We sell motors from a catalogue, mostly to small machine builders and workshops that refit older machines. They keep asking for a mid-size brushless AC servo motor that bolts on and plugs in without adapters. I'd plan on 1,500 a year at no more than about $600 each to build. We'll probably want a shorter and a longer version later, so please don't make every new length need a full set of tools.

It has to give 11 N m at stall, 9 N m at 3,000 rpm and 33 N m for a few seconds. That's in 40 °C air with no fan, bolted to a 305 mm square, 12.7 mm thick aluminium plate. Allow for a belt pulling sideways with 450 N, 26.5 mm out from the mounting face. It should turn smoothly at low speed and be IP65 once the plugs are on. Keep it under 320 mm behind the face and under 14 kg. No brake. A repairer must be able to change the encoder or a connector without soldering.

The things you can't change: the machine has a NEMA 56 face on a 127 mm square pad, with a 114.22 to 114.30 mm pilot, 2.5 mm high, and four 3/8-16 holes tapped in the motor on a 149.2 mm circle. The shaft is 22.212 to 22.225 mm, sticks out 48 mm and takes a 3/16 inch key. The amplifier runs on 230 V and gives three phases at 11.5 A, or 35 A for seconds. It wants 2,048 encoder lines with index and commutation signals, supplies 5 V at 250 mA, and has a trip input for an overheated winding. Customers' cables fit MS3402D20-4P and MS3122E16-26P receptacles.

The designer's answer:

### What the ratings ask for

At 3,000 rpm the shaft turns at 314 rad/s, so 9 N m is 2.8 kW. With no fan, the heat must leave through the frame and flange. Stall at 11 N m sets the winding current, and 33 N m sets the strength of every joint from magnet to mounting face.

The belt sets the bearings. The front one is centred 14.5 mm behind the face and the rear one at 224 mm, so the front carries 450 × 250.5 / 209.5 = 538 N and the rear 88 N.

### Rotor diameter against length

Torque goes with bore squared times stack length. I choose a 53 mm stator bore and a 127 mm stack. Stall then needs 11 / (π/2 × 0.053² × 0.127) = 20 kPa of shear at the bore. A 45 mm bore would cut inertia, but at the same shear it needs a 176 mm stack. That takes the motor from 282 to 331 mm behind the face, over the limit.

The rotor carries 24 arc magnets of N45SH, 3 mm thick, on a C45 sleeve of 45 mm. An aramid band brings it to 51.6 mm, which leaves a 0.7 mm running gap. At full speed each 15 g magnet pulls outward with only 0.015 × 0.024 × 314² = 35 N.

The sleeve is shrunk on 0.035 mm tight. That gives about 102 MPa and, at a friction of 0.11, some 1,500 N m, so it needs no key. Brass rings at both ends give the balancer metal to drill.

### Smooth turning with straight slots

Six poles over 18 slots would cog. Skewed slots cure that, but they twist every liner and coil. Instead the magnets sit in four rows, each turned 5° from the last: 4 × 5° is one 20° slot pitch. The slots stay straight, and a gluing fixture sets the angles.

### Winding and heat

Each phase has three coils of 25 turns, two 1.0 mm wires in hand. At 11.5 A that is 11.5 / (2 × 0.785) = 7.3 A/mm². I estimate 0.96 N m per ampere hot, so 11.5 A gives 11 N m and 35 A gives 33. The estimated back-EMF is 192 V between lines at 3,000 rpm when cold, below the 230 V supply.

Coil heads lie in three tiers with polyester laminate between phases. The phase nearest the stack at the front is farthest from it at the rear, so all three have equal length. Epoxy poured under vacuum fills coils and slots. Three 150 °C switches in series, one on each phase, feed the trip input, because a stalled motor can overheat one phase alone.

### A frame that can change length

A one-piece cast frame would need a new die for each length. I clamp an extruded 6063 housing between two A356 end bells with four M5 tie screws. Another length then needs a new saw cut, screws, liners, wedges and rotor parts, while the bells, extrusion die and lamination die stay. The cost aim also favours this: the bells are gravity die cast, which suits 1,500 a year and saves cutting their hollows from solid.

Iron would be stiffer. The housing holds about 691 cm³ of metal, so iron in the same section adds 691 × (7.2 − 2.7) = 3.1 kg and takes the motor to 15.6 kg, over the limit.

The housing is 114.3 mm square with notched corners. The mounting bolts come through the flange there, and a plain square would cover nearly all of each hole.

The stack is held by shrinkage, 0.16 mm on 102 mm, without pins. With the case at an estimated 105 °C, aluminium outgrows steel by 102 × 85 × 11×10⁻⁶ = 0.095 mm, so the nominal pair stays 0.065 mm tight.

The tie screws start at 3.3 kN each. Friction at the joints then holds 4 × 3,300 × 0.15 × 0.055 = 109 N m, against 33.

### One bearing fixed, one sliding

Between the bearings, frame and shaft grow apart by 209.5 × 85 × 11×10⁻⁶ = 0.2 mm. Fixing both would put that into the balls. The front 6205 is fixed: a bevelled circlip wedges its outer ring against a shoulder, and a collar and circlip hold its inner ring. The rear 6203 slides against a 70 N wave spring, with an O-ring to stop its outer ring creeping.

A 6205 is rated at about 14 kN, so the belt load alone gives (14,000 / 538)³ million turns, or 98,000 hours at full speed. The grease will go first.

The shaft is C45. Taking the keyseat section as a 19.57 mm circle, 33 N m gives 22 MPa. The belt bends the keyseat's end with 450 × 0.0175 = 7.9 N m, or 11 MPa. Tripled for the notch, both make √(33² + 3 × 66²) = 119 MPa, where C45 bears about 250 in fatigue.

### Encoder and receptacles

An encoder made in-house would need clean assembly and its own board. The cost aim decides for a bought, closed hollow-shaft unit. Its hub is clamped on the shaft, and a 0.3 mm steel flexure stops its body turning. At an estimated 820 N/mm, 0.02 mm of run-out loads its bearings with 16 N. The flexure sits on a slotted ring, which turns to set the commutation.

The receptacles stand side by side on the rear bell. One behind the other, their flanges take 38.1 + 31 = 69.1 mm, and the bell is 61 mm long. Phase leads pass through a window in the bell and the switch leads through their own hole. Both make a loop, so a receptacle can be lifted out. Each lead enters its receptacle in a crimped contact, which a tool releases.

### Keeping water out

Three FKM O-rings seal the frame joints, lying inside the ring of tie and cover screws. Gaskets seal the receptacles, whose screws end in blind holes. They are drawn in NBR, which hardens at 105 °C, and must become FKM. A 25 × 40 × 7 FKM lip seal closes the shaft.

### Building and repairing it

1. Weld the stack, wind it, shrink the housing on and pot.
2. Shrink the core onto the shaft and the balance rings onto the core, glue the magnets, wind the band, magnetise, balance and press on the rear bearing.
3. Fit the front bearing and its circlip in the bell, then the rotor, shaft circlip and seal.
4. Guide the stator over the rotor on a fixture, since the magnets pull across the gap.
5. Add the rear bell and tie screws, then encoder, receptacles and cover.

To change the encoder, take off the cover, unlatch the plug, and undo one nut and three flexure screws. The new one takes over the flexure and needs its commutation set.

### Check against the brief

The model that follows still lacks changes named below, first a deeper seat for the shaft seal, with the shaft's shoulder set back to match. The motor can't be released without them.

- **11 N m at stall, 9 N m at 3,000 rpm, 40 °C air, given plate:** to be tested. I estimate the winding below 150 °C.
- **33 N m peak:** the mechanical joints hold it, down to 0.1 MPa in the magnets' glue and 41 MPa on the key, but the stator's fit needs the change below; the torque itself is to be tested.
- **450 N belt pull:** met, by the bearing life and shaft stress above.
- **Smooth at low speed:** to be tested.
- **IP65 with plugs on:** to be tested, once the gaskets are changed to FKM.
- **Under 320 mm:** met, 282 mm.
- **Under 14 kg:** met, 12.5 kg.
- **No brake:** met.
- **Repair without soldering:** met for encoder and receptacles.
- **Face, shaft, receptacles, encoder signals and supply, trip:** met as drawn (pilot 114.26 mm, shaft 22.22 mm; their limits must still enter the model's tolerances) except at the pilot, where the seal stands 0.7 mm proud, so the machine needs an opening there. The seal's seat and the shaft's shoulder must both move 1 mm to the rear, which keeps even a seal at its width limit of 7.2 mm below the pilot's face.
- **230 V, 11.5 A and 35 A:** to be tested with the torque.
- **Other lengths:** met, with the bells and main dies shared.
- **$600:** not costed; quotes must settle it before release. The extrusion, cast bells and bought encoder serve it.

Weak spots:

- The loosest stator fit keeps only about 0.007 mm when hot. That still holds at least 100 N m, with the potting behind it, but is gone at 111 °C. The tightest puts 165 MPa of mean hoop stress into the cold housing, so its thin places may yield. The stack's diameter band must be narrowed at both ends, and the stress in those places worked out, before release.
- Heat can add 3.1 kN to each tie screw. The head then presses on the cast flange with 6,400 / 33 = 194 MPa, about where A356 yields. A hardened 10 mm washer in a wider, deeper counterbore must bring that to 6,400 / 55 = 116 MPa, and loss of preload needs a test.
- Power contacts are rated 23 A, so 35 A must stay brief.
- The case gets hot enough to burn, and the warning label won't stop a hand. The motor's instructions must tell the machine builder to guard it wherever a hand can reach, and to leave the air free.
- There is no plug between winding and receptacles, so changing a stator means releasing its contacts.

design.py (build123d, millimetres) builds the pieces and their assembly, and ends with product, the parts list, where each made piece names the folder of its shop programs. Its other words: bodies: what moves as one, the first standing still; joins: how the copies of a body hold; joints: a tree, each at 0 in the pose drawn; loose: taken away before the rest moves; cables: drawn only; order: each copy with the way it comes from, and how far; show: about six seconds of the product at work; stands: false if it is held, hung or bolted down; mounted: what a wall, door or bench holds; in_place: wound, tied or threaded where it sits; yearly: how many are made in a year; spec: the ratings, loads, sizes and flows of such a product; drives: what moves each axis; tools: tool points with their payload; tolerances: datums, sizes and fits that matter, by piece. Part 1 of 2:

FILE: design.py
"""Brushless AC servo motor, 4-inch frame: 11 N m at stall, 9 N m at 3,000 rpm, six poles in 18 slots, optical encoder, no brake.

Pieces on the motor's axis are built about Z, which points to the rear, with Y up. A size that ends in _AT is measured
along that axis from the mounting face.
"""

import functools
import math

from build123d import *


EDGE, FINE_EDGE = 0.5, 0.3  # lead-ins and broken edges
SPIGOT_PLAY, GLUE_PLAY = 0.08, 0.04
BEARING_FIT = 0.004

# Front end bell
FLANGE, FLANGE_T, FLANGE_R = 127, 12.7, 9.5
AXIS_H = FLANGE / 2
PILOT_D, PILOT_H = 114.26, 2.5  # NEMA 56, 114.22 to 114.30
MOUNT_CIRCLE, MOUNT_D, MOUNT_PITCH = 149.2, 9.525, 25.4 / 16  # NEMA 56, 3/8-16 UNC
TIE_X, TIE_Y, TIE_D, TIE_HOLE, TIE_HEAD_HOLE, TIE_HEAD_AT = -33, 50.5, 5, 5.5, 9.5, 5.5
TIE_L, TIE_THREAD, TIE_TAP = 220, 20, 12
DOWEL, DOWEL_D, DOWEL_L, DOWEL_SEAT, DOWEL_HOLE, DOWEL_ROOM = (-TIE_X, TIE_Y), 3, 10, 5.5, 3.1, 7  # one clocks each bell
TIES = [(TIE_X, TIE_Y), (-TIE_Y, TIE_X), (-TIE_X, -TIE_Y), (TIE_Y, -TIE_X)]
SEAL_D, SEAL_OD, SEAL_W, SEAL_AT = 25, 40, 7, -3.2  # its open side faces the machine and stands a little proud of the pilot
SEAL_LAND_D = SEAL_D - 0.1  # h11; the bearing passes over it without scoring it
SEAL_STOP_D, FRONT_RELIEF_D, FRONT_RELIEF = 36, 45, 1
FRONT_BEARING, FRONT_BEARING_AT, FRONT_SEAT_FIT = (25, 52, 15), 7, 0.02  # 6205, shielded, C3, in a seat of N7
# The bevelled circlip wedges the outer ring against its shoulder, so that the shaft has no end play.
BORE_CLIP_T, BORE_CLIP_D, BORE_CLIP_BEVEL, BEVEL_FROM_D, BORE_CLIP_GROOVE, GROOVE_UNDER = 2, 54, 15, 51.4, 55, 0.3
SHAFT_CLIP_T, SHAFT_CLIP_GROOVE, SHAFT_CLIP_SLOT = 1.2, 23.9, 1.3  # DIN 471; the groove's spare width lies under the bearing
SHAFT_CLIP_AT = FRONT_BEARING_AT - SHAFT_CLIP_T
BORE_CLIP_AT = FRONT_BEARING_AT + FRONT_BEARING[2]
FRONT_HUB_D, FRONT_HUB_END, FRONT_WEB_AT = 65, 28.7, 7
SPIGOT_L, SPIGOT_ID, CAST_DRAFT, CAST_R = 4, 92, 3, 3
ORING_ID, ORING_CORD, ORING_SEAT_D, ORING_GROOVE_W, ORING_GROOVE_DEEP = 104, 1.5, 105.3, 2.2, 1.15  # stretched onto the groove's inner wall
ORING_D = ORING_SEAT_D + ORING_GROOVE_W

# Housing
BODY, LOBE, NOTCH_R, LOBE_R = 114.3, 76.2, 6.35, 1.5
GROOVES, GROOVE_W, GROOVE_DEEP = (-29, -21, 21, 29), 1.2, 0.8
REAR_AT = 216
HOUSING_L = REAR_AT - FLANGE_T
# The housing goes on at 160 C. It runs at about 105 C, where the loosest pair is still tight.
FRONT_BORE, STATOR_BORE, SHRINK_FIT, LAMINATION_BAND = 101, 102, 0.16, [-0.04, 0.06]

# Rear end bell, measured from its joint with the housing, and cover
LENGTH, COVER_T = 282, 5
COVER_AT = LENGTH - COVER_T
REAR_L = COVER_AT - REAR_AT
REAR_BEARING, REAR_BEARING_Z, REAR_BEARING_PLAY = (17, 40, 12), 2, 0.02  # 6203
CREEP_RING_ID, CREEP_GROOVE_D, CREEP_GROOVE_W = 40, 42.6, 2  # an O-ring keeps the sliding outer ring from creeping round
CREEP_Z = REAR_BEARING_Z + REAR_BEARING[2] / 2
WAVE_OD, WAVE_ID, WAVE_T, WAVE_H = 39.6, 33.2, 0.5, 1.9  # free height 3.55
WAVE_Z = REAR_BEARING_Z + REAR_BEARING[2]
REAR_HUB_D, REAR_HOLE_D, REAR_WEB_Z, ROOM_Z, ROOM_D = 52, 26, 12, 22, 96
RECESS_DEEP = 1.5
LEAD_R, LEAD_ANGLES, WINDOW_W = 39.5, (115, 125, 135), 10
SWITCH_ANGLE, SIGNAL_HOLE_D = 50, 8
POWER_WIRE, SIGNAL_WIRE, POWER_SLEEVE, SIGNAL_SLEEVE, SLEEVE_PLAY, SLEEVE_SUNK, SLEEVE_OUT = 2.6, 0.9, 3.7, 1.8, 0.1, 1.2, 1.5
EARTH_X, EARTH_Y, EARTH_D = -38, -14, 4
COVER_SCREWS, COVER_SCREW_D, COVER_SCREW_L, COVER_TAP = [(x, y) for x in (-51, 51) for y in (-30, 30)], 4, 14, 11
COVER_HOLE, COVER_SINK, COVER_SPIGOT, COVER_POCKET_D, COVER_WALL = 4.5, 9, 2, 88, 3
PRY_L, PRY_W, PRY_DEEP = 9, 3, 1  # a notch at the seam, on each side, to lever the cover off

# Receptacles: power MIL-DTL-5015 shell 20, thread 1 1/4-18 UNEF; feedback MIL-DTL-26482 shell 16, bayonet
SOCKET_AT, SOCKET_OFF = 254, 19
POWER = dict(side=-1, flange=38.1, thick=3, pitch=29.4, shell=31.75, high=20.5, bore=26.5, back=28.6, hole=29, pin=2.4, crimp=3.6)
FEEDBACK = dict(side=1, flange=31, thick=1.6, pitch=24.6, shell=25.4, high=12.5, bore=22, back=23.8, hole=24.5, pin=1, crimp=1.6)
STUDS, STUD_D, STUD_CIRCLE, STUD_BELOW = 3, 2, 28.1, 3.2
KEYWAYS, KEYWAY_DEEP = ((0, 3.2), (105, 1.6), (140, 1.6), (215, 1.6), (265, 1.6)), 0.7  # angle and width
SOCKET_WASHER, EARTH_WASHER = (2.6, 5.1, 0.6), (4.1, 7.6, 0.9)  # DIN 127 B
SOCKET_R, SOCKET_SCREW_D, SOCKET_SCREW_HOLE = 3.5, 2.5, 3
SOCKET_SCREW_L, SOCKET_TAP, SOCKET_BACK, INSERT_TOP, CRIMP_L, PIN_SHORT = 8, 6.6, 7.5, 5, 5, 3
GASKET_T, GASKET_SQUEEZED = 0.5, 0.4
SOCKET_Z = AXIS_H + BODY / 2 + GASKET_SQUEEZED
POWER_PIN_PITCH, FEEDBACK_RINGS = 9, (("ABCDEFGHJKLMNPR", 8.15, 0), ("STUVWXYZa", 4.85, -20), ("bc", 1.65, 0))  # inserts 20-4 and 16-26

# Stator
STACK_AT, LAMINATIONS, LAMINATION_T = 57, 254, 0.5
STACK_L = LAMINATIONS * LAMINATION_T
STACK_END = STACK_AT + STACK_L
SLOTS, AIR_BORE, TOOTH_W, SLOT_MOUTH, SLOT_TOP, SLOT_FLOOR, SLOT_R = 18, 53, 4.8, 2.4, 27.6, 41, 2
SLOT_ANGLE = 360 / SLOTS
WELD_NOTCHES, WELD_NOTCH_D = 6, 3
FILM_T, WEDGE_T, WEDGE_R, WEDGE_LAP, OVERHANG = 0.25, 0.5, 0.4, 3.5, 2.5
LINER_TOP, WEDGE_END = SLOT_TOP + 0.1, SLOT_TOP + WEDGE_LAP  # the wedge is a U inside the liner: 3.4 of creepage from wire to iron
COIL_TOP, COIL_INSET = SLOT_TOP + WEDGE_T, FILM_T + WEDGE_T
COIL_SPAN, COIL_STEP, PHASE_STARTS = 60, 120, (80, 120, 160)
HEAD_GAP, HEAD_T, HEAD_R0, HEAD_R1, HEAD_CORNER, HEAD_ROUND = 3, 7.5, 41.5, 49.6, 6, 1.5
TIER = HEAD_T + FILM_T
HEAD_H = HEAD_GAP + 2 * TIER + HEAD_T
TAIL_D, TAIL_BEND, STAR_TAIL_R, JOINT_H = 2.2, 1.5, 32, 28
STAR_R, STAR_LAP, STAR_OVER = STAR_TAIL_R + TAIL_D, 12, 3
STAR_FROM = PHASE_STARTS[0] - COIL_SPAN
STAR_SPAN = PHASE_STARTS[2] - PHASE_STARTS[0] + STAR_LAP
SEPARATOR_SPAN, LACINGS, LACING_T, LACING_SPAN = 116, 9, 0.4, 2.5
POT_ID, POT_H, CROWN_D, CROWN_H = 54, 27, 90, 31
SWITCH_W, SWITCH_L, SWITCH_T, SWITCH_LEAD_R, SWITCH_LEAD_OFF = 7, 14, 4, 43.2, 1.5  # over its cap
SWITCH_ANGLES, LINK_ANGLE, LINK_D, LINK_SUNK = (SWITCH_ANGLE, 81, 102), 70, 1.6, 4  # on phases S, T and R; the link passes between two separators

# Rotor
SHAFT_D, SHAFT_OUT, SHOULDER_AT = 22.22, 48, -3  # NEMA 7/8 inch, 22.212 to 22.225
KEY_W, KEY_L, KEY_AT, KEY_FIT, KEYSEAT_DEEP = 4.76, 35, -26.5, 0.02, 2.65  # ANSI B17.1, 3/16 inch
COLLAR_D, CORE_SEAT_D, CORE_FIT, NECK_D, ENCODER_STOP_D = 31, 25, 0.035, 22, 14
RELIEF_W, RELIEF_DEEP, CENTRE_D = 2, 0.3, 4
ENCODER_SEAT_D, ENCODER_SEAT_PLAY, NUT_THREAD, NUT_PITCH, SHAFT_END = 10, 0.01, 8, 1, 276
CORE_D, BALANCE_SEAT_D, BALANCE_FIT = 45, 32, 0.07  # the core's shrink fit holds 1,500 N m and needs no key
POLES, MAGNET_ROWS, MAGNET_D, MAGNET_W, MAGNET_L, STAGGER = 6, 4, 51, 20.5, 31.5, 5
ROW_PITCH = STACK_L / MAGNET_ROWS
BAND_D = 51.6
BALANCE_D, BALANCE_T, TRIM_D, TRIM_DEEP, TRIM_R = 48, 6, 4, 3, 20
COLLAR_END = STACK_AT - BALANCE_T

# Encoder, measured from the foot of its body: a bought unit of the 2-inch frame, as Dynapar HC20 or Quantum Devices QD200
RING_D, RING_ID, RING_T, RING_SCREW_R, RING_SCREW_D, RING_SLOT_W, RING_SLOT_SPAN = 65, 46, 5, 28.5, 3, 3.4, 40
RING_SCREW_L, LUG_SCREW_L = 12, 5
RING_AT = REAR_AT + ROOM_Z - RECESS_DEEP
FLEXURE_T, FLEXURE_ID, ARMS, ARM_R, ARM_W, ARM_SPAN, ROOT_SPAN, LUG_W = 0.3, 26, 3, 21.3, 2.4, 95, 12, 7
LUG_ANGLES = [360 / ARMS * k for k in range(ARMS)]
RING_CLAMP_ANGLES = [a + 180 / ARMS for a in LUG_ANGLES]
ENCODER_AT = RING_AT + RING_T + FLEXURE_T
ENCODER_D, ENCODER_H, FOOT_D, FOOT_H = 50, 20, 38, 1.5
FOOT_SCREW_R, FOOT_SCREW_D, FOOT_SCREW_HOLE, FOOT_TAP = 15.8, 2.5, 2.9, 6
HUB_D, HUB_PLAY, HUB_FROM, HUB_TO = 15, 0.2, -1, 21
HEADER_AT = ENCODER_AT + ENCODER_H
HEADER_Y, HEADER_PITCH, HEADER, PLUG, PLUG_Z = 15, 1.25, (22, 4.25, 4.05), (20, 2.8, 5.7), 1.6
WASHER_T, RING_WASHER_T = 1.6, 0.5

# Labels and shipping caps
LABEL_T, LABEL_W, LABEL_H, LABEL_R, LABEL_AT = 0.15, 78, 39.5, 2, 176.5
WARNING_SIDE, WARNING_R, WARNING_AT = 21, 1.5, 37
SHAFT_CAP_L, SHAFT_CAP_WALL, SHAFT_CAP_R, CAP_DRAFT = 25, 1.5, 3, 0.8
SOCKET_CAP_L, SOCKET_CAP_WALL, SOCKET_CAP_RIM_D, SOCKET_CAP_DRAFT = 17, 0.9, 30.5, 0.6
CAP_PLAY, RIB_D, RIB_L, RIB_GRIP, RIBS = 0.3, 1.2, 6, 0.2, 3

TO_FRONT = Rotation(180, 0, 0)


def polar(radius, degrees):
    return radius * math.cos(math.radians(degrees)), radius * math.sin(math.radians(degrees))


def lean(length, degrees):
    return length * math.tan(math.radians(degrees))


def chamfered(corners):
    """(diameter, z) corners of a turned outline; a third number breaks that corner."""
    out = []
    for k, (d, z, *size) in enumerate(corners):
        for other in (corners[k - 1], corners[(k + 1) % len(corners)]) if size else ():
            share = size[0] / math.hypot((other[0] - d) / 2, other[1] - z)
            out.append((d + (other[0] - d) * share, z + (other[1] - z) * share))
        out += [] if size else [(d, z)]
    return out


def half_section(corners, rounds=()):
    """The sketch that is revolved about Z; rounds are (diameter, z, radius) of corners to fillet."""
    with BuildSketch(Plane.XZ) as sketch:
        with BuildLine():
            Polyline([(d / 2, z) for d, z in chamfered(corners)], close=True)
        make_face()
        for d, z, radius in rounds:
            fillet(sketch.vertices().sort_by_distance((d / 2, z, 0))[0], radius)
    return sketch.sketch


PITCHES = {2.5: 0.45, 3: 0.5, 4: 0.7, 5: 0.8}


def drilled_depth(d, tapped):
    return tapped + 2 * PITCHES[d]


def blind_hole(d, deep, tapped=False):
    """What a drill, and then a tap, leave below z = 0."""
    drill, end = (d - PITCHES[d], drilled_depth(d, deep)) if tapped else (d, deep)
    pilot = [(drill, -deep), (drill, -end)] if tapped else []
    with BuildPart() as hole:
        revolve(half_section([(0, 0), (d, 0), (d, -deep), *pilot, (0, -end - lean(drill / 2, 31))]), Axis.Z)
    return hole.part


def sector(r0, r1, start, end):
    with BuildSketch() as sketch:
        with BuildLine():
            CenterArc((0, 0), r0, start, end - start)
            CenterArc((0, 0), r1, start, end - start)
            Line(polar(r0, start), polar(r1, start))
            Line(polar(r0, end), polar(r1, end))
        make_face()
    return sketch.sketch


def body_outline():
    """A square whose corners are notched."""
    with BuildSketch() as sketch:
        Rectangle(BODY, LOBE)
        Rectangle(LOBE, BODY)
        roots = sketch.vertices().filter_by(lambda v: abs(abs(v.X) - abs(v.Y)) < EDGE)
        tips = sketch.vertices() - roots
        fillet(roots, NOTCH_R)
        fillet([sketch.vertices().sort_by_distance(v)[0] for v in tips], LOBE_R)
    return sketch.sketch


def oring_groove(z):
    with BuildSketch(Plane.XY.offset(z)) as sketch:
        Circle((ORING_D + ORING_GROOVE_W) / 2)
        Circle((ORING_D - ORING_GROOVE_W) / 2, mode=Mode.SUBTRACT)
    return sketch.sketch


def bell_pocket(hub_d, hub_end, rim_end, floor, stock=0):
    """The cast hollow between a bell's hub and its spigot, with draft and fillets; stock lengthens both as they are cast."""
    hub_root, rim_root = hub_d + 2 * lean(abs(hub_end - floor), CAST_DRAFT), SPIGOT_ID - 2 * lean(abs(rim_end - floor), CAST_DRAFT)
    wider, longer = 2 * lean(stock, CAST_DRAFT), math.copysign(stock, rim_end - floor)
    corners = [(hub_d - wider, hub_end + longer), (hub_root, floor), (rim_root, floor), (SPIGOT_ID + wider, rim_end + longer)]
    return half_section(corners, [(hub_root, floor, CAST_R), (rim_root, floor, CAST_R)])


# ---------------------------------------------------------------- Frame

FRONT_SEAT_D = FRONT_BEARING[1] - FRONT_SEAT_FIT
FRONT_BELL_BORE = [
    (SEAL_OD, -PILOT_H, EDGE), (SEAL_OD, SEAL_AT + SEAL_W), (SEAL_STOP_D, SEAL_AT + SEAL_W),
    (SEAL_STOP_D, FRONT_BEARING_AT - FRONT_RELIEF), (FRONT_RELIEF_D, FRONT_BEARING_AT - FRONT_RELIEF), (FRONT_RELIEF_D, FRONT_BEARING_AT),
    (FRONT_SEAT_D, FRONT_BEARING_AT), (FRONT_SEAT_D, FRONT_HUB_END, EDGE)]
FRONT_SPIGOT_D, FRONT_SPIGOT_END = FRONT_BORE - SPIGOT_PLAY, FLANGE_T + SPIGOT_L
MOUNT_HOLES = [polar(MOUNT_CIRCLE / 2, 45 + 90 * k) for k in range(4)]


def clip_bevel(d):
    """Where the bore circlip's bevel, and its groove's flank, lie at that diameter, from the bearing's face."""
    return BORE_CLIP_T - lean((d - BEVEL_FROM_D) / 2, BORE_CLIP_BEVEL)


CLIP_GROOVE = [(d, BORE_CLIP_AT + z) for d, z in (
    (BEVEL_FROM_D, -GROOVE_UNDER), (BORE_CLIP_GROOVE, -GROOVE_UNDER), (BORE_CLIP_GROOVE, clip_bevel(BORE_CLIP_GROOVE)), (BEVEL_FROM_D, BORE_CLIP_T))]


def flange_outline():
    with BuildSketch() as sketch:
        RectangleRounded(FLANGE, FLANGE, FLANGE_R)
    return sketch.sketch


def make_front_end_bell():
    turned = [*FRONT_BELL_BORE, (FRONT_HUB_D, FRONT_HUB_END), (SPIGOT_ID, FRONT_SPIGOT_END), (FRONT_SPIGOT_D, FRONT_SPIGOT_END, EDGE),
              (FRONT_SPIGOT_D, FLANGE_T), (PILOT_D, FLANGE_T), (PILOT_D, -PILOT_H, EDGE)]
    with BuildPart() as bell:
        with BuildSketch():
            add(flange_outline())
            Circle(FRONT_BORE / 2, mode=Mode.SUBTRACT)
        extrude(amount=FLANGE_T)
        chamfer([edge for face in bell.faces().filter_by(Plane.XY) for edge in face.outer_wire().edges()], EDGE)
        revolve(half_section(turned), Axis.Z)
        revolve(bell_pocket(FRONT_HUB_D, FRONT_HUB_END, FRONT_SPIGOT_END, FRONT_WEB_AT), Axis.Z, mode=Mode.SUBTRACT)
        revolve(half_section(CLIP_GROOVE), Axis.Z, mode=Mode.SUBTRACT)
        extrude(oring_groove(FLANGE_T), -ORING_GROOVE_DEEP, mode=Mode.SUBTRACT)
        with Locations(-Plane.XY):
            with Locations(*MOUNT_HOLES):
                CounterSinkHole(MOUNT_D / 2, MOUNT_D / 2 + EDGE, counter_sink_angle=90)
        with Locations((*DOWEL, FLANGE_T)):
            add(blind_hole(DOWEL_D, DOWEL_SEAT), mode=Mode.SUBTRACT)
        with Locations(-Plane.XY.offset(-PILOT_H)):
            with Locations(*[(x, -y) for x, y in TIES]):
                CounterBoreHole(TIE_HOLE / 2, TIE_HEAD_HOLE / 2, PILOT_H + TIE_HEAD_AT)
    return bell.part


STATOR_STOP = STACK_AT - FLANGE_T
HOUSING_BORE = [(FRONT_BORE, 0, EDGE), (FRONT_BORE, STATOR_STOP), (STATOR_BORE, STATOR_STOP), (STATOR_BORE, HOUSING_L, EDGE)]


def housing_section(bore):
    with BuildSketch() as sketch:
        add(body_outline())
        with PolarLocations(BODY / 2, 4):
            with Locations(*[(0, y) for y in GROOVES]):
                SlotOverall(2 * GROOVE_DEEP, GROOVE_W, mode=Mode.SUBTRACT)
        with Locations(*TIES):
            Circle(TIE_HOLE / 2, mode=Mode.SUBTRACT)
        Circle(bore / 2, mode=Mode.SUBTRACT)
    return sketch.sketch


def make_housing():
    with BuildPart() as housing:
        extrude(housing_section(FRONT_BORE), HOUSING_L)
        revolve(half_section([(0, 0), *chamfered([(BODY, 0), *HOUSING_BORE, (BODY, HOUSING_L)])[1:-1], (0, HOUSING_L)]), Axis.Z, mode=Mode.SUBTRACT)
        with Locations(Location(DOWEL) * TO_FRONT, (*DOWEL, HOUSING_L)):
            add(blind_hole(DOWEL_HOLE, DOWEL_ROOM), mode=Mode.SUBTRACT)
    return housing.part


REAR_SPIGOT_D, REAR_SEAT_D, RECESS_Z = STATOR_BORE - SPIGOT_PLAY, REAR_BEARING[1] + REAR_BEARING_PLAY, ROOM_Z - RECESS_DEEP
REAR_BELL_BORE = [
    (ROOM_D, REAR_L, EDGE), (ROOM_D, ROOM_Z), (RING_D, ROOM_Z, EDGE), (RING_D, RECESS_Z), (REAR_HOLE_D, RECESS_Z),
    (REAR_HOLE_D, WAVE_Z + WAVE_H), (REAR_SEAT_D, WAVE_Z + WAVE_H), (REAR_SEAT_D, 0, EDGE)]
RING_CLAMPS = [polar(RING_SCREW_R, a) for a in RING_CLAMP_ANGLES]
SIGNAL_HOLE = polar(LEAD_R + 1.5, SWITCH_ANGLE)


def socket_screws(socket):
    return [(x * socket["pitch"] / 2, y * socket["pitch"] / 2) for x in (-1, 1) for y in (-1, 1)]


def make_rear_end_bell():
    turned = [*REAR_BELL_BORE, (REAR_HUB_D, 0), (SPIGOT_ID, -SPIGOT_L), (REAR_SPIGOT_D, -SPIGOT_L, EDGE), (REAR_SPIGOT_D, 0), (ORING_D, 0), (ORING_D, REAR_L)]
    with BuildPart() as bell:
        with BuildSketch():
            add(body_outline())
            Circle(STATOR_BORE / 2, mode=Mode.SUBTRACT)
        extrude(amount=REAR_L)
        revolve(half_section(turned), Axis.Z)
        revolve(bell_pocket(REAR_HUB_D, 0, -SPIGOT_L, REAR_WEB_Z), Axis.Z, mode=Mode.SUBTRACT)
        extrude(oring_groove(0), ORING_GROOVE_DEEP, mode=Mode.SUBTRACT)
        with Locations((0, 0, CREEP_Z)):
            Cylinder(CREEP_GROOVE_D / 2, CREEP_GROOVE_W, mode=Mode.SUBTRACT)
        with BuildSketch(Plane.XY.offset(ROOM_Z)):  # ways for the phase leads and the switch's leads, and the earth screw
            SlotArc(Edge.make_circle(LEAD_R, start_angle=LEAD_ANGLES[0], end_angle=LEAD_ANGLES[-1]), WINDOW_W)
            with Locations(SIGNAL_HOLE):
                Circle(SIGNAL_HOLE_D / 2)
            with Locations((EARTH_X, EARTH_Y)):
                Circle(EARTH_D / 2)
        extrude(amount=REAR_WEB_Z - CAST_R - ROOM_Z, mode=Mode.SUBTRACT)
        with Locations(*[(x, y, RECESS_Z) for x, y in RING_CLAMPS]):
            Hole(RING_SCREW_D / 2, RECESS_Z - REAR_WEB_Z + CAST_R)
        with Locations(*[Location(place) * TO_FRONT for place in TIES]):
            add(blind_hole(TIE_D, TIE_TAP, tapped=True), mode=Mode.SUBTRACT)
        with Locations(Location(DOWEL) * TO_FRONT):
            add(blind_hole(DOWEL_D, DOWEL_SEAT), mode=Mode.SUBTRACT)
        with Locations(*[(x, y, REAR_L) for x, y in COVER_SCREWS]):
            add(blind_hole(COVER_SCREW_D, COVER_TAP, tapped=True), mode=Mode.SUBTRACT)
        for socket in (POWER, FEEDBACK):
            with Locations(Plane((socket["side"] * SOCKET_OFF, BODY / 2, SOCKET_AT - REAR_AT), x_dir=(1, 0, 0), z_dir=(0, 1, 0))):
                Hole(socket["hole"] / 2, BODY / 2 - RING_D / 2)
                with Locations(*socket_screws(socket)):
                    add(blind_hole(SOCKET_SCREW_D, SOCKET_TAP, tapped=True), mode=Mode.SUBTRACT)
    return bell.part


COVER_SPIGOT_D = ROOM_D - 0.1


def make_rear_cover():
    with BuildPart() as cover:
        extrude(body_outline(), COVER_T)
        chamfer(cover.faces().sort_by(Axis.Z)[-1].edges(), EDGE)
        with BuildSketch():
            Circle(COVER_SPIGOT_D / 2)
        extrude(amount=-COVER_SPIGOT)
        chamfer(cover.faces().sort_by(Axis.Z)[0].edges(), EDGE)
        with BuildSketch(Plane.XY.offset(-COVER_SPIGOT)):
            Circle(COVER_POCKET_D / 2)
        extrude(amount=COVER_SPIGOT + COVER_T - COVER_WALL, mode=Mode.SUBTRACT)
        extrude(oring_groove(0), ORING_GROOVE_DEEP, mode=Mode.SUBTRACT)
        with BuildSketch():
            with PolarLocations(BODY / 2, 2):
                SlotOverall(PRY_L, 2 * PRY_DEEP, rotation=90)
        extrude(amount=PRY_W, mode=Mode.SUBTRACT)
        with Locations(*[(x, y, COVER_T) for x, y in COVER_SCREWS]):
            CounterSinkHole(COVER_HOLE / 2, COVER_SINK / 2, counter_sink_angle=90)
    return cover.part


TIE_SHANK_D, TIE_HEAD_D, TIE_HEAD_H, TIE_SOCKET, TIE_SOCKET_DEEP = TIE_D - 0.65 * PITCHES[TIE_D], 8.5, 5, 4, 2.8  # head as ISO 4762


def make_tie_screw():
    """Class 10.9, longer than stock screws; its thread is rolled up from the shank. Tightened to 3.3 kN."""
    outline = [(0, -TIE_L), (TIE_D, -TIE_L), (TIE_D, TIE_THREAD - TIE_L), (TIE_SHANK_D, TIE_THREAD - TIE_L), (TIE_SHANK_D, 0), (TIE_HEAD_D, 0), (TIE_HEAD_D, TIE_HEAD_H, EDGE), (0, TIE_HEAD_H)]
    with BuildPart() as screw:
        revolve(half_section(outline), Axis.Z)
        with BuildSketch(Plane.XY.offset(TIE_HEAD_H)):
            RegularPolygon(TIE_SOCKET / 2, 6, major_radius=False)
        extrude(amount=-TIE_SOCKET_DEEP, mode=Mode.SUBTRACT)
    return screw.part


# ---------------------------------------------------------------- Stator


def flank(reach, inset=0):
    """Half a slot's width at that reach from the axis; the teeth between the slots have parallel sides."""
    return lean(reach, SLOT_ANGLE / 2) - (TOOTH_W / 2 + inset) / math.cos(math.radians(SLOT_ANGLE / 2))


def slot_section(top, inset=0):
    floor = SLOT_FLOOR - inset
    with BuildSketch() as sketch:
        Polygon((top, -flank(top, inset)), (floor, -flank(floor, inset)), (floor, flank(floor, inset)), (top, flank(top, inset)), align=None)
        fillet(sketch.vertices().group_by(Axis.X)[-1], SLOT_R - inset)
    return sketch.sketch


LAMINATION_D = STATOR_BORE + SHRINK_FIT
WELD_PLACES = [polar(LAMINATION_D / 2, SLOT_ANGLE / 2 + 360 / WELD_NOTCHES * k) for k in range(WELD_NOTCHES)]


def make_lamination():
    slot = slot_section(SLOT_TOP)
    with BuildPart() as lamination:
        with BuildSketch():
            Circle(LAMINATION_D / 2)
            Circle(AIR_BORE / 2, mode=Mode.SUBTRACT)
            with PolarLocations(0, SLOTS):
                add(slot, mode=Mode.SUBTRACT)
            with PolarLocations(SLOT_TOP, SLOTS):
                Rectangle(2 * SLOT_MOUTH, SLOT_MOUTH, mode=Mode.SUBTRACT)
            with Locations(*WELD_PLACES):
                Circle(WELD_NOTCH_D / 2, mode=Mode.SUBTRACT)
        extrude(amount=LAMINATION_T)
    return lamination.part


LINER_L = STACK_L + 2 * OVERHANG


def make_slot_liner():
    outside, inside = slot_section(LINER_TOP), slot_section(SLOT_TOP, FILM_T)
    with BuildPart() as liner:
        with BuildSketch():
            add(outside)
            add(inside, mode=Mode.SUBTRACT)
        extrude(amount=LINER_L)
    return liner.part


def slot_nose(top, inset, radius):
    """The end of a slot toward the bore, as far as the wedge reaches."""
    with BuildSketch() as sketch:
        Polygon(*[(x, side * flank(x, inset)) for x, side in ((top, -1), (WEDGE_END, -1), (WEDGE_END, 1), (top, 1))], align=None)
        fillet(sketch.vertices().group_by(Axis.X)[0], radius)
    return sketch.sketch


def make_slot_wedge():
    outside, inside = slot_nose(SLOT_TOP, FILM_T, WEDGE_R + WEDGE_T), slot_nose(COIL_TOP, COIL_INSET, WEDGE_R)
    with BuildPart() as wedge:
        with BuildSketch():
            add(outside)
            add(inside, mode=Mode.SUBTRACT)
        extrude(amount=LINER_L)
    return wedge.part


def make_phase_separator():
    with BuildPart() as separator:
        extrude(sector(HEAD_R0, HEAD_R1, -SEPARATOR_SPAN / 2, SEPARATOR_SPAN / 2), FILM_T, dir=(0, 0, 1))
    return separator.part


def coil_head():
    """A coil's end: it leaves two slots, bends out over the yoke and runs round between them."""
    near, far = COIL_TOP + WEDGE_R, HEAD_R1 + HEAD_CORNER
    bridge = sector(HEAD_R0, HEAD_R1, 0, COIL_SPAN)
    with BuildPart() as head:
        with BuildSketch() as plan:
            with PolarLocations(0, 2, angular_range=COIL_SPAN, endpoint=True):
                Polygon(*[(x, side * flank(x, COIL_INSET)) for x, side in ((near, -1), (far, -1), (far, 1), (near, 1))], align=None)
            Circle(HEAD_R1, mode=Mode.INTERSECT)
            add(bridge)
            for reach, off, radius in ((HEAD_R1, -SLOT_ANGLE / 2, HEAD_CORNER), (HEAD_R0, SLOT_ANGLE / 2, 1)):
                fillet([plan.vertices().sort_by_distance((*polar(reach, a), 0))[0] for a in (off, COIL_SPAN - off)], radius)
        extrude(amount=HEAD_T)
        fillet(head.faces().sort_by(Axis.Z)[-1].edges(), HEAD_ROUND)
    return head.part


@functools.cache
def make_phase_winding(phase):
    """Three coils of 25 turns, two wires of 1.0 in hand. The phase that lies lowest at the front lies highest at the rear."""
    # wound in place from enamelled wire; each bundle is one solid
    start, leg = PHASE_STARTS[phase], slot_section(WEDGE_END, FILM_T) + slot_nose(COIL_TOP, COIL_INSET, WEDGE_R)
    front, rear = -HEAD_GAP - phase * TIER, STACK_L + HEAD_GAP + (2 - phase) * TIER
    coils = [start + COIL_STEP * k for k in range(3)]
    joint, middle = STACK_L + JOINT_H, rear + HEAD_T / 2
    with BuildPart() as winding:
        with BuildSketch(Plane.XY.offset(front)):
            with PolarLocations(0, 2 * len(coils), start):
                add(leg)
        extrude(amount=rear - front)
        for angle in coils:
            add(coil_head().moved(Location((0, 0, rear), (0, 0, angle))))
            add(coil_head().moved(Location((0, 0, front), (0, 0, angle + COIL_SPAN)) * Rotation(180, 0, 0)))
        for angle in coils[:-1]:  # the wire runs on from coil to coil
            with BuildSketch(Plane.XZ.rotated((0, 0, angle + COIL_SPAN))):
                with Locations(((HEAD_R0 + HEAD_R1) / 2, middle)):
                    Circle(TAIL_D / 2)
            revolve(axis=Axis.Z, revolution_arc=COIL_STEP - COIL_SPAN)
        finish = [(*polar(STAR_TAIL_R, start - COIL_SPAN), z) for z in (middle, joint)] + [(*polar(STAR_TAIL_R, start - COIL_SPAN + STAR_LAP), joint)]
        begin = [(*polar(LEAD_R, a), z) for a, z in ((start, middle), (start, joint), (LEAD_ANGLES[phase], joint), (LEAD_ANGLES[phase], STACK_L + CROWN_H))]
        for corners in (finish, begin):  # one tail lies along the star bridge, the other rises to its lead
            with BuildLine() as tail:
                FilletPolyline(corners, radius=TAIL_BEND)
            with BuildSketch(Plane(corners[0])):
                Circle(TAIL_D / 2)
            sweep(path=tail.wire())
    return winding.part


def make_star_bridge(wire_d=TAIL_D):
    with BuildPart() as bridge:
        with BuildLine() as path:
            arc = CenterArc((0, 0), STAR_R, 0, STAR_SPAN)
            Line(arc @ 0 - (arc % 0) * STAR_OVER, arc @ 0)
            Line(arc @ 1, arc @ 1 + (arc % 1) * STAR_OVER)
        with BuildSketch(Plane((STAR_R, -STAR_OVER, 0), z_dir=(0, 1, 0))):
            Circle(wire_d / 2)
        sweep(path=path.wire())
    return bridge.part


@functools.cache
def make_lacing():
    wide, high = HEAD_R1 - HEAD_R0, HEAD_H - HEAD_GAP
    with BuildPart() as lacing:
        with BuildSketch(Plane.XZ.rotated((0, 0, -LACING_SPAN / 2))):
            with Locations((HEAD_R0 + wide / 2, HEAD_GAP + high / 2)):
                RectangleRounded(wide + 2 * LACING_T, high + 2 * LACING_T, LACING_T)
                Rectangle(wide, high, mode=Mode.SUBTRACT)
        revolve(axis=Axis.Z, revolution_arc=LACING_SPAN)
    return lacing.part


def make_thermal_switch():
    """Three switches in series, each in its cap and on a coil of its own phase, so that a stalled motor trips too. Its origin lies on the motor's axis, level with the underside of the first."""
    reach, middle = (HEAD_R0 + HEAD_R1) / 2, SWITCH_T / 2
    on_s, on_t, on_r = zip(SWITCH_ANGLES, (0, -TIER, -FILM_T - SWITCH_T))
    links = [[on_s, (LINK_ANGLE, on_s[1]), (LINK_ANGLE, on_t[1]), on_t], [(on_t[0] + LINK_SUNK, on_t[1]), (on_r[0] - LINK_SUNK, on_r[1])]]
    with BuildPart() as switch:
        for angle, z in (on_s, on_t, on_r):
            with BuildSketch(Plane.XY.offset(z)):
                with PolarLocations(reach, 1, angle):
                    RectangleRounded(SWITCH_W, SWITCH_L, 1)
            extrude(amount=SWITCH_T)
        for link in links:  # twin leads in their sleeve
            corners = [(*polar(reach, angle), z + middle) for angle, z in link]
            with BuildLine() as path:
                FilletPolyline(corners, radius=TAIL_BEND) if len(corners) > 2 else Line(corners)
            with BuildSketch(Plane(corners[0], z_dir=Vector(corners[1]) - Vector(corners[0]))):
                Circle(LINK_D / 2)
            sweep(path=path.wire())
    return switch.part


# Places on the stack, from its front face
TO_REAR = Location((0, 0, STACK_L))
SEPARATOR_ANGLES = [[(PHASE_STARTS[k] + PHASE_STARTS[k + 1] + COIL_SPAN) / 2 + COIL_STEP * n for n in range(3)] for k in range(2)]
FRONT_SEPARATORS = [Location((0, 0, -HEAD_GAP - (k + 1) * TIER), (0, 0, a)) for k in range(2) for a in SEPARATOR_ANGLES[k]]
REAR_SEPARATORS = [Location((0, 0, STACK_L + HEAD_GAP + (2 - k) * TIER - FILM_T), (0, 0, a)) for k in range(2) for a in SEPARATOR_ANGLES[k]]
FRONT_LACINGS, REAR_LACINGS = ([Rotation(0, 0, SWITCH_ANGLE + 360 / LACINGS * k) * end for k in range(LACINGS)] for end in (TO_FRONT, TO_REAR))
STAR_PLACE = Location((0, 0, STACK_L + JOINT_H), (0, 0, STAR_FROM))
SWITCH_Z = STACK_L + HEAD_GAP + 2 * TIER
SWITCH_PLACE = Location((0, 0, SWITCH_Z))
SWITCH_LEADS = [polar(SWITCH_LEAD_R, SWITCH_ANGLE + side * SWITCH_LEAD_OFF) for side in (1, -1)]
PHASE_LEADS = [polar(LEAD_R, a) for a in LEAD_ANGLES]
PHASE_SLEEVE_Z, SWITCH_SLEEVE_Z, SLEEVE_END = STACK_L + CROWN_H - SLEEVE_SUNK, SWITCH_Z + SWITCH_T, REAR_AT + ROOM_Z + SLEEVE_OUT - STACK_AT


def make_sleeve(wire_d, outside, start):
    """It guards a lead from the resin to beyond the rear bell's web."""
    return make_tube(wire_d + SLEEVE_PLAY, outside, SLEEVE_END - start)


def potting(section, slots_from, embedded, lead_ways=()):
    slot = slot_section(SLOT_TOP)
    with BuildPart() as resin:
        revolve(half_section(section), Axis.Z)
        with BuildSketch(Plane.XY.offset(slots_from)):
            with PolarLocations(0, SLOTS):
                add(slot)
        extrude(amount=OVERHANG, mode=Mode.SUBTRACT)
        for shape in (*map(make_phase_winding, range(3)), *embedded):
            add(shape, mode=Mode.SUBTRACT)
        for places, d, z in lead_ways:
            with Locations(*[(x, y, z) for x, y in places]):
                Cylinder((d + GLUE_PLAY) / 2, CROWN_H, align=(Align.CENTER, Align.CENTER, Align.MIN), mode=Mode.SUBTRACT)
    return resin.part


def make_front_potting():
    """Poured under vacuum round a mandrel: it soaks the coils, and runs through the slots' mouths and the welds' notches to the rear fill."""
    separator, outside = make_phase_separator(), FRONT_BORE - GLUE_PLAY
    embedded = [*(separator.moved(p) for p in FRONT_SEPARATORS), *(make_lacing().moved(p) for p in FRONT_LACINGS)]
    head = potting([(POT_ID, 0), (POT_ID, -POT_H, EDGE), (outside, -POT_H), (outside, 0)], -OVERHANG, embedded)
    with BuildPart() as resin:
        add(head)
        with BuildSketch():
            with PolarLocations(SLOT_TOP, SLOTS):
                Rectangle(SLOT_MOUTH, SLOT_MOUTH, align=(Align.MAX, Align.CENTER))
            with Locations(*WELD_PLACES):
                Circle(WELD_NOTCH_D / 2)
            Circle((STATOR_BORE - GLUE_PLAY) / 2, mode=Mode.INTERSECT)
            Circle(POT_ID / 2, mode=Mode.SUBTRACT)
        extrude(amount=STACK_L)
    return resin.part


def make_rear_potting():
    separator, outside, rim, crown = make_phase_separator(), STATOR_BORE - GLUE_PLAY, STACK_L + POT_H, STACK_L + CROWN_H
    embedded = [*(separator.moved(p) for p in REAR_SEPARATORS), *(make_lacing().moved(p) for p in REAR_LACINGS),
                make_star_bridge(TAIL_D + 0.2).moved(STAR_PLACE), make_thermal_switch().moved(SWITCH_PLACE)]
    section = [(POT_ID, STACK_L), (outside, STACK_L), (outside, rim), (CROWN_D, rim), (CROWN_D, crown, EDGE), (POT_ID, crown, EDGE)]
    return potting(section, STACK_L, embedded, [(SWITCH_LEADS, SIGNAL_SLEEVE, SWITCH_SLEEVE_Z), (PHASE_LEADS, POWER_SLEEVE, PHASE_SLEEVE_Z)])


# ---------------------------------------------------------------- Rotor

FRONT_JOURNAL_D, REAR_JOURNAL_D, CORE_JOURNAL_D = FRONT_BEARING[0] + BEARING_FIT, REAR_BEARING[0] + BEARING_FIT, CORE_SEAT_D + CORE_FIT
CORE_SEAT_END, REAR_BEARING_AT = STACK_END + BALANCE_T + 1, REAR_AT + REAR_BEARING_Z
REAR_JOURNAL_END, HUB_AT, THREAD_AT = REAR_BEARING_AT + REAR_BEARING[2] + 1, ENCODER_AT + HUB_FROM, ENCODER_AT + HUB_TO - 2
LAND_END = SHAFT_CLIP_AT + SHAFT_CLIP_SLOT / 2
SHAFT_STEPS = [  # diameter, from, to
    (SHAFT_D, -SHAFT_OUT, SHOULDER_AT), (SEAL_LAND_D, SHOULDER_AT, LAND_END), (FRONT_JOURNAL_D, LAND_END, BORE_CLIP_AT), (COLLAR_D, BORE_CLIP_AT, COLLAR_END),
    (CORE_JOURNAL_D, COLLAR_END, CORE_SEAT_END), (NECK_D, CORE_SEAT_END, REAR_BEARING_AT), (REAR_JOURNAL_D, REAR_BEARING_AT, REAR_JOURNAL_END),
    (ENCODER_STOP_D, REAR_JOURNAL_END, HUB_AT), (ENCODER_SEAT_D - ENCODER_SEAT_PLAY, HUB_AT, THREAD_AT), (NUT_THREAD, THREAD_AT, SHAFT_END)]
SHAFT_GROOVES = [  # diameter, from, width: the circlip's groove, grinding reliefs and the thread's relief
    (SHAFT_CLIP_GROOVE, SHAFT_CLIP_AT, SHAFT_CLIP_SLOT), (FRONT_BEARING[0] - 2 * RELIEF_DEEP, BORE_CLIP_AT - RELIEF_W, RELIEF_W),
    (CORE_SEAT_D - 2 * RELIEF_DEEP, COLLAR_END, RELIEF_W), (REAR_BEARING[0] - 2 * RELIEF_DEEP, REAR_BEARING_AT, RELIEF_W),
    (ENCODER_SEAT_D - 2 * RELIEF_DEEP, HUB_AT, RELIEF_W), (NUT_THREAD - 1.5 * NUT_PITCH, THREAD_AT, RELIEF_W)]
KEYSEAT_FLOOR, KEYSEAT_W = SHAFT_D / 2 - KEYSEAT_DEEP, KEY_W - KEY_FIT


def shaft_outline(stock=lambda step: 0):
    """The steps' corners, each outer one broken; stock is what a step keeps for grinding."""
    sizes = [0, *(d for d, _, _ in SHAFT_STEPS), 0]
    corners = [(step[0] + 2 * stock(step), z, *[EDGE + stock(step)] * (step[0] > sizes[k + n] + 2 * EDGE)) for k, step in enumerate(SHAFT_STEPS, 1) for z, n in zip(step[1:], (-1, 1))]
    return [(0, -SHAFT_OUT), *corners, (0, SHAFT_END)]


def make_shaft():
    centre_deep = CENTRE_D / 2 / math.tan(math.radians(30))
    with BuildPart() as shaft:
        revolve(half_section(shaft_outline()), Axis.Z)
        for d, z, wide in SHAFT_GROOVES:
            revolve(half_section([(d, z), (COLLAR_D, z), (COLLAR_D, z + wide), (d, z + wide)]), Axis.Z, mode=Mode.SUBTRACT)
        for z, way in ((-SHAFT_OUT, 1), (SHAFT_END, -1)):
            revolve(half_section([(0, z), (CENTRE_D, z), (0, z + way * centre_deep)]), Axis.Z, mode=Mode.SUBTRACT)
        with BuildSketch(Plane((KEYSEAT_FLOOR, 0, KEY_AT), x_dir=(0, 0, 1), z_dir=(1, 0, 0))):
            SlotOverall(KEY_L, KEYSEAT_W)
        extrude(amount=KEY_W, mode=Mode.SUBTRACT)
    return shaft.part


def bush_outline(bore, outside, long):
    return [(bore, 0, EDGE), (outside, 0, EDGE), (outside, long, EDGE), (bore, long, EDGE)]


CORE_NECK_D, CORE_FROM, CORE_TO = BALANCE_SEAT_D + BALANCE_FIT, -BALANCE_T, STACK_L + BALANCE_T


def make_rotor_core():
    """A plain sleeve, with a neck at each end for a balance ring."""
    outline = [(CORE_SEAT_D, CORE_FROM, EDGE), (CORE_NECK_D, CORE_FROM, EDGE), (CORE_NECK_D, 0), (CORE_D, 0, EDGE),
               (CORE_D, STACK_L, EDGE), (CORE_NECK_D, STACK_L), (CORE_NECK_D, CORE_TO, EDGE), (CORE_SEAT_D, CORE_TO, EDGE)]
    with BuildPart() as core:
        revolve(half_section(outline), Axis.Z)
    return core.part


def make_balance_ring():
    """The rotor is symmetric by design, and is trimmed to G2.5 with a half key in its keyseat."""
    with BuildPart() as ring:
        revolve(half_section(bush_outline(BALANCE_SEAT_D, BALANCE_D, BALANCE_T)), Axis.Z)
        with Locations((TRIM_R, 0, BALANCE_T)):
            add(blind_hole(TRIM_D, TRIM_DEEP), mode=Mode.SUBTRACT)
    return ring.part


def make_magnet():
    """Bought unmagnetised, glued in a comb fixture that sets pitch and stagger, and magnetised once the band is on."""
    with BuildPart() as magnet:
        with BuildSketch():
            Circle(MAGNET_D / 2)
            Circle((CORE_D + GLUE_PLAY) / 2, mode=Mode.SUBTRACT)
            Rectangle(MAGNET_D, MAGNET_W, align=(Align.MIN, Align.CENTER), mode=Mode.INTERSECT)
        extrude(amount=MAGNET_L)
    return magnet.part


def make_tube(bore, outside, long):
    with BuildPart() as tube:
        with BuildSketch():
            Circle(outside / 2)
            Circle(bore / 2, mode=Mode.SUBTRACT)
        extrude(amount=long)
    return tube.part


def make_key(wide, high, long):
    with BuildPart() as key:
        with BuildSketch():
            SlotOverall(long, wide)
        extrude(amount=high)
        chamfer(key.edges().filter_by(Plane.XY), 0.3)
    return key.part


# ---------------------------------------------------------------- Encoder

FLEXURE_LUGS = [polar(RING_SCREW_R, a) for a in LUG_ANGLES]
FOOT_SCREWS = [polar(FOOT_SCREW_R, a + ARM_SPAN + ROOT_SPAN / 2) for a in LUG_ANGLES]
RING_OD = RING_D - 0.1


def make_flexure_ring():
    with BuildPart() as ring:
        revolve(half_section(bush_outline(RING_ID, RING_OD, RING_T)), Axis.Z)
        with BuildSketch():  # the slots let the commutation be set
            with PolarLocations(0, ARMS, RING_CLAMP_ANGLES[0]):
                SlotArc(Edge.make_circle(RING_SCREW_R, start_angle=-RING_SLOT_SPAN / 2, end_angle=RING_SLOT_SPAN / 2), RING_SLOT_W)
        extrude(amount=RING_T, mode=Mode.SUBTRACT)
        with Locations(*FLEXURE_LUGS):
            Hole(RING_SCREW_D / 2)
    return ring.part


def make_flexure():
    """Three arms give alike in every direction, 820 N a mm, so that 0.02 of run-out makes 16 N; against turning they hold 580 N m a radian."""
    arm, root = sector(ARM_R - ARM_W / 2, ARM_R + ARM_W / 2, 0, ARM_SPAN), sector(FOOT_SCREW_R, ARM_R + ARM_W / 2, ARM_SPAN, ARM_SPAN + ROOT_SPAN)
    lug = sector(ARM_R - ARM_W / 2, RING_SCREW_R + LUG_W / 2, -LUG_W, LUG_W)
    with BuildPart() as flexure:
        with BuildSketch() as flat:
            Circle(FOOT_D / 2)
            with PolarLocations(0, ARMS):
                for part in (arm, root, lug):
                    add(part)
            fillet(flat.face().outer_wire().vertices(), 0.4)
            Circle(FLEXURE_ID / 2, mode=Mode.SUBTRACT)
            with Locations(*FLEXURE_LUGS):
                Circle(RING_SLOT_W / 2, mode=Mode.SUBTRACT)
            with Locations(*FOOT_SCREWS):
                Circle(FOOT_SCREW_HOLE / 2, mode=Mode.SUBTRACT)
        extrude(amount=FLEXURE_T)
    return flexure.part


def make_encoder_body():
    """Closed and tested by its maker, with the disc centred and the bearings preloaded; only its outside is drawn"""
    bore = HUB_D + HUB_PLAY
    with BuildPart() as body:
        revolve(half_section([(bore, 0), (FOOT_D, 0), (FOOT_D, FOOT_H), (ENCODER_D, FOOT_H, EDGE), (ENCODER_D, ENCODER_H, EDGE), (bore, ENCODER_H)]), Axis.Z)
        with Locations(*[Location(place) * TO_FRONT for place in FOOT_SCREWS]):
            add(blind_hole(FOOT_SCREW_D, FOOT_TAP, tapped=True), mode=Mode.SUBTRACT)
    return body.part


def make_encoder_hub():
    with BuildPart() as hub:
        revolve(half_section([(d, z, FINE_EDGE) for d, z in ((ENCODER_SEAT_D, HUB_FROM), (HUB_D, HUB_FROM), (HUB_D, HUB_TO), (ENCODER_SEAT_D, HUB_TO))]), Axis.Z)
    return hub.part


STANDING = (Align.CENTER, Align.CENTER, Align.MIN)
LATCH_W, LATCH_T, BARB = 6, 0.6, 0.4


def make_header():
    with BuildPart() as header:
        Box(*HEADER, align=STANDING)
        with Locations((0, 0, PLUG_Z)):
            Box(PLUG[0] + 0.1, PLUG[1] + 0.1, PLUG[2], align=STANDING, mode=Mode.SUBTRACT)
        with Locations((0, HEADER[1] / 2 + BARB / 2, HEADER[2] - BARB)):  # the catch
            Box(LATCH_W, BARB, 2 * BARB)
    return header.part


def make_plug():
    wall, top, hook = HEADER[1] / 2, PLUG_Z + PLUG[2], HEADER[2] - 2 * BARB
    with BuildPart() as plug:
        with Locations((0, 0, PLUG_Z)):
            Box(*PLUG, align=STANDING)
        with BuildSketch(Plane.YZ):  # the latch, which also keys it
            Polygon((0, top), (0, top - LATCH_T), (wall + BARB, top - LATCH_T), (wall + BARB, hook), (wall, hook), (wall + BARB, hook - 3 * BARB),
                    (wall + BARB + LATCH_T, hook - 3 * BARB), (wall + BARB + LATCH_T, top), align=None)
        extrude(amount=LATCH_W / 2, both=True)
    return plug.part


# ---------------------------------------------------------------- Receptacles, caps and labels

# Seen from the plug, the letters run clockwise from the key.
POWER_PINS = dict(zip("ABCD", [(x * POWER_PIN_PITCH / 2, y * POWER_PIN_PITCH / 2) for x, y in ((-1, 1), (1, 1), (1, -1), (-1, -1))]))
FEEDBACK_PINS = {name: polar(radius, 180 - first - 360 * k / len(names)) for names, radius, first in FEEDBACK_RINGS for k, name in enumerate(names)}


def socket_flange(socket, opening):
    with BuildSketch() as sketch:
        RectangleRounded(socket["flange"], socket["flange"], SOCKET_R)
        Circle(opening / 2, mode=Mode.SUBTRACT)
        with Locations(*socket_screws(socket)):
            Circle(SOCKET_SCREW_HOLE / 2, mode=Mode.SUBTRACT)
    return sketch.sketch


def make_gasket(socket):
    with BuildPart() as gasket:
        extrude(socket_flange(socket, socket["hole"]), GASKET_T)
    return gasket.part


def receptacle_shell(socket):
    shell, bore, back, high = (socket[k] for k in ("shell", "bore", "back", "high"))
    barrel = [(back - 2, -SOCKET_BACK), (back, -SOCKET_BACK, 0.3), (back, 0), (shell, 0), (shell, high, (shell - bore) / 4), (bore, high, 0.3), (bore, INSERT_TOP), (back - 2, INSERT_TOP)]
    with BuildPart() as receptacle:
        extrude(socket_flange(socket, back), socket["thick"])
        revolve(half_section(barrel), Axis.Z)
    return receptacle.part

def make_power_receptacle():
    shell = receptacle_shell(POWER)
    with BuildPart() as receptacle:
        add(shell)
        with Locations((-POWER["bore"] / 2, 0, INSERT_TOP)):  # the key
            Box(1.6, 1.8, POWER["high"] - INSERT_TOP - 1, align=STANDING)
    return receptacle.part


def make_feedback_receptacle():
    shell, bore = receptacle_shell(FEEDBACK), FEEDBACK["bore"]
    with BuildPart() as receptacle:
        add(shell)
        for k in range(STUDS):  # the plug's ring locks on these
            with BuildSketch(Plane.YZ.rotated((0, 0, 180 + 360 / STUDS * k)).offset(STUD_CIRCLE / 2)):
                with Locations((0, FEEDBACK["high"] - STUD_BELOW)):
                    Circle(STUD_D / 2)
            extrude(amount=-STUD_D)
        with BuildSketch(Plane.XY.offset(INSERT_TOP)):
            for angle, wide in KEYWAYS:
                with PolarLocations(bore / 2, 1, 180 - angle):
                    Rectangle(2 * KEYWAY_DEEP, wide)
        extrude(amount=FEEDBACK["high"], mode=Mode.SUBTRACT)
    return receptacle.part


def make_receptacle_insert(socket, pins):
    with BuildPart() as insert:
        with BuildSketch(Plane.XY.offset(-SOCKET_BACK)):
            Circle(socket["back"] / 2 - 1)
            with Locations(*pins.values()):
                Circle(socket["pin"] / 2, mode=Mode.SUBTRACT)
        extrude(amount=SOCKET_BACK + INSERT_TOP)
    return insert.part


def make_contact(socket):
    """Crimped to its lead on the bench, it clicks into the insert from behind, and the release tool frees it again."""
    pin, crimp, tip, end = socket["pin"], socket["crimp"], socket["high"] - PIN_SHORT, -SOCKET_BACK - CRIMP_L
    outline = [(0, tip), (0, -SOCKET_BACK - 1), (0.75 * crimp, -SOCKET_BACK - 1), (0.75 * crimp, end), (crimp, end), (crimp, -SOCKET_BACK), (pin, -SOCKET_BACK), (pin, tip, pin / 4)]
    with BuildPart() as contact:
        revolve(half_section(outline), Axis.Z)
    return contact.part


def cap_rib():
    """One of the ribs by which a cap grips, drawn unstretched; its point leads in."""
    with BuildPart() as rib:
        revolve(half_section([(0, 0), (RIB_D, 0), (RIB_D, RIB_L), (0, RIB_L + 2 * RIB_D)]), Axis.Z)
    return rib.part


def make_shaft_cap():
    """Its origin lies on the shaft's end. A ridge on the far side makes room for the key."""
    deep, wall = SHAFT_CAP_L - SHAFT_CAP_WALL, SHAFT_CAP_WALL
    mouth, outside = SHAFT_D + 2 * lean(deep, CAP_DRAFT), SHAFT_D + 2 * wall
    key_from, key_top = SHAFT_OUT + KEY_AT - KEY_L / 2, KEYSEAT_FLOOR + KEY_W
    with BuildPart() as cap:
        revolve(half_section([(0, -wall), (outside, -wall), (mouth + 2 * wall, deep), (0, deep)], [(outside, -wall, SHAFT_CAP_R)]), Axis.Z)
        for more, mode in ((wall, Mode.ADD), (0, Mode.SUBTRACT)):
            with BuildSketch(Plane.XY.offset(key_from - 0.2 - more)):
                RectangleRounded(key_top + 0.2 + more, KEY_W + 0.6 + 2 * more, 0.5 + more, align=(Align.MIN, Align.CENTER))
            extrude(amount=deep - key_from + 0.2 + more, taper=-CAP_DRAFT, mode=mode)
        revolve(half_section([(0, 0), (SHAFT_D + CAP_PLAY, 0), (mouth + CAP_PLAY, deep), (0, deep)], [(SHAFT_D + CAP_PLAY, 0, 0.8)]), Axis.Z, mode=Mode.SUBTRACT)
        with PolarLocations((SHAFT_D + RIB_D) / 2 - RIB_GRIP, RIBS, 180):
            add(cap_rib())
    return cap.part


def make_connector_cap():
    """It stands on the receptacle's flange, and grips the bayonet's studs. Its origin lies under its roof."""
    wall = SOCKET_CAP_WALL
    deep = SOCKET_CAP_L - wall
    taper = 2 * lean(deep, SOCKET_CAP_DRAFT)
    bore = STUD_CIRCLE - 2 * RIB_GRIP - taper / 2
    outside = bore + taper + 2 * wall
    outline = [(0, wall), (0, 0), (bore, 0), (bore + taper, -deep), (outside, -deep), (outside + taper, 0), (SOCKET_CAP_RIM_D, 0), (SOCKET_CAP_RIM_D, wall)]
    with BuildPart() as cap:
        revolve(half_section(outline, [(SOCKET_CAP_RIM_D, wall, FINE_EDGE), (bore, 0, EDGE)]), Axis.Z)
    return cap.part


def make_rating_label():
    with BuildPart() as label:
        with BuildSketch():
            RectangleRounded(LABEL_W, LABEL_H, LABEL_R)
        extrude(amount=LABEL_T)
    return label.part


def make_warning_label():
    with BuildPart() as label:
        with BuildSketch() as flat:
            RegularPolygon(WARNING_SIDE / math.sqrt(3), 3, rotation=90)
            fillet(flat.vertices(), WARNING_R)
        extrude(amount=LABEL_T)
    return label.part


# ---------------------------------------------------------------- Standard parts

HEADS = {"ISO4762": {2.5: (4.5, 2.5, 2)}, "ISO7045": {2.5: (5, 2.1, 2.7), 3: (5.6, 2.4, 3), 4: (8, 3.1, 4.4)}}


def make_cap_screw(d, long):
    head, high, key = HEADS["ISO4762"][d]
    with BuildPart() as screw:
        revolve(half_section([(0, -long), (d, -long, 0.12 * d), (d, 0), (head, 0), (head, high, 0.1 * d), (0, high)]), Axis.Z)
        with BuildSketch(Plane.XY.offset(high)):
            RegularPolygon(key / 2, 6, major_radius=False)
        extrude(amount=-0.55 * high, mode=Mode.SUBTRACT)
    return screw.part


def make_pan_screw(d, long):
    head, high, cross = HEADS["ISO7045"][d]
    with BuildPart() as screw:
        revolve(half_section([(0, -long), (d, -long, 0.12 * d), (d, 0), (head, 0), (head, high), (0, high)], [(head, high, 0.55 * high)]), Axis.Z)
        with BuildSketch(Plane.XY.offset(high)):
            Rectangle(cross, cross / 5)
            Rectangle(cross / 5, cross)
        extrude(amount=-0.55 * high, mode=Mode.SUBTRACT)
    return screw.part


def make_cover_screw():
    d, sunk = COVER_SCREW_D, (COVER_SINK - COVER_SCREW_D) / 2
    with BuildPart() as screw:
        revolve(half_section([(0, -COVER_SCREW_L), (d, -COVER_SCREW_L, 0.4), (d, -sunk), (COVER_SINK, 0), (0, 0)]), Axis.Z)
        with BuildSketch():
            RegularPolygon(1.25, 6, major_radius=False)
        extrude(amount=-1.8, mode=Mode.SUBTRACT)
    return screw.part


def make_lock_nut():
    flats, high, top = 13, 6.8, 9.2
    with BuildPart() as nut:
        with BuildSketch():
            RegularPolygon(flats / 2, 6, major_radius=False)
        extrude(amount=high)
        revolve(half_section([(NUT_THREAD, 0), (flats + 2, 0, 0.8), (flats + 2, high, 0.8), (NUT_THREAD, high)]), Axis.Z, mode=Mode.INTERSECT)
        revolve(half_section([(NUT_THREAD, high), (flats - 0.8, high), (flats - 0.8, top, 0.9), (NUT_THREAD, top)]), Axis.Z)
    return nut.part


def make_dowel():
    with BuildPart() as dowel:
        revolve(half_section([(0, 0), (DOWEL_D, 0, FINE_EDGE), (DOWEL_D, DOWEL_L, FINE_EDGE), (0, DOWEL_L)]), Axis.Z)
    return dowel.part


def make_lock_washer(bore, outside, thick):
    with BuildPart() as washer:
        add(make_tube(bore, outside, thick))
        with Locations(Location((outside / 2, 0, thick / 2), (30, 0, 0))):  # the split
            Box(outside - bore + thick, 0.3, 4 * thick, mode=Mode.SUBTRACT)
    return washer.part


def bearing_rings(bore, outside, wide):
    """The inner ring with its raceway, and the outer one with shields and the row of balls, which carries thrust between them."""
    parting, pitch, ball, play = bore + 0.32 * (outside - bore), (bore + outside) / 2, 0.29 * (outside - bore), 0.02
    with BuildPart() as inner:
        revolve(half_section([(bore, 0, FINE_EDGE), (parting, 0), (parting, wide), (bore, wide, FINE_EDGE)]), Axis.Z)
        with Locations((0, 0, wide / 2)):
            Torus(pitch / 2, ball / 2 + play, mode=Mode.SUBTRACT)
    with BuildPart() as outer:
        revolve(half_section([(parting + 0.5, 0), (outside, 0, FINE_EDGE), (outside, wide, FINE_EDGE), (parting + 0.5, wide)]), Axis.Z)
        with Locations((0, 0, wide / 2)):
            Torus(pitch / 2, ball / 2)
    return inner.part, outer.part


def make_oring(bore):
    """Drawn as it lies in its groove."""
    with BuildPart() as ring:
        Torus((bore + ORING_CORD) / 2, ORING_CORD / 2)
    return ring.part


SEAL_CASE_T, SEAL_RIM_D = 0.8, 35
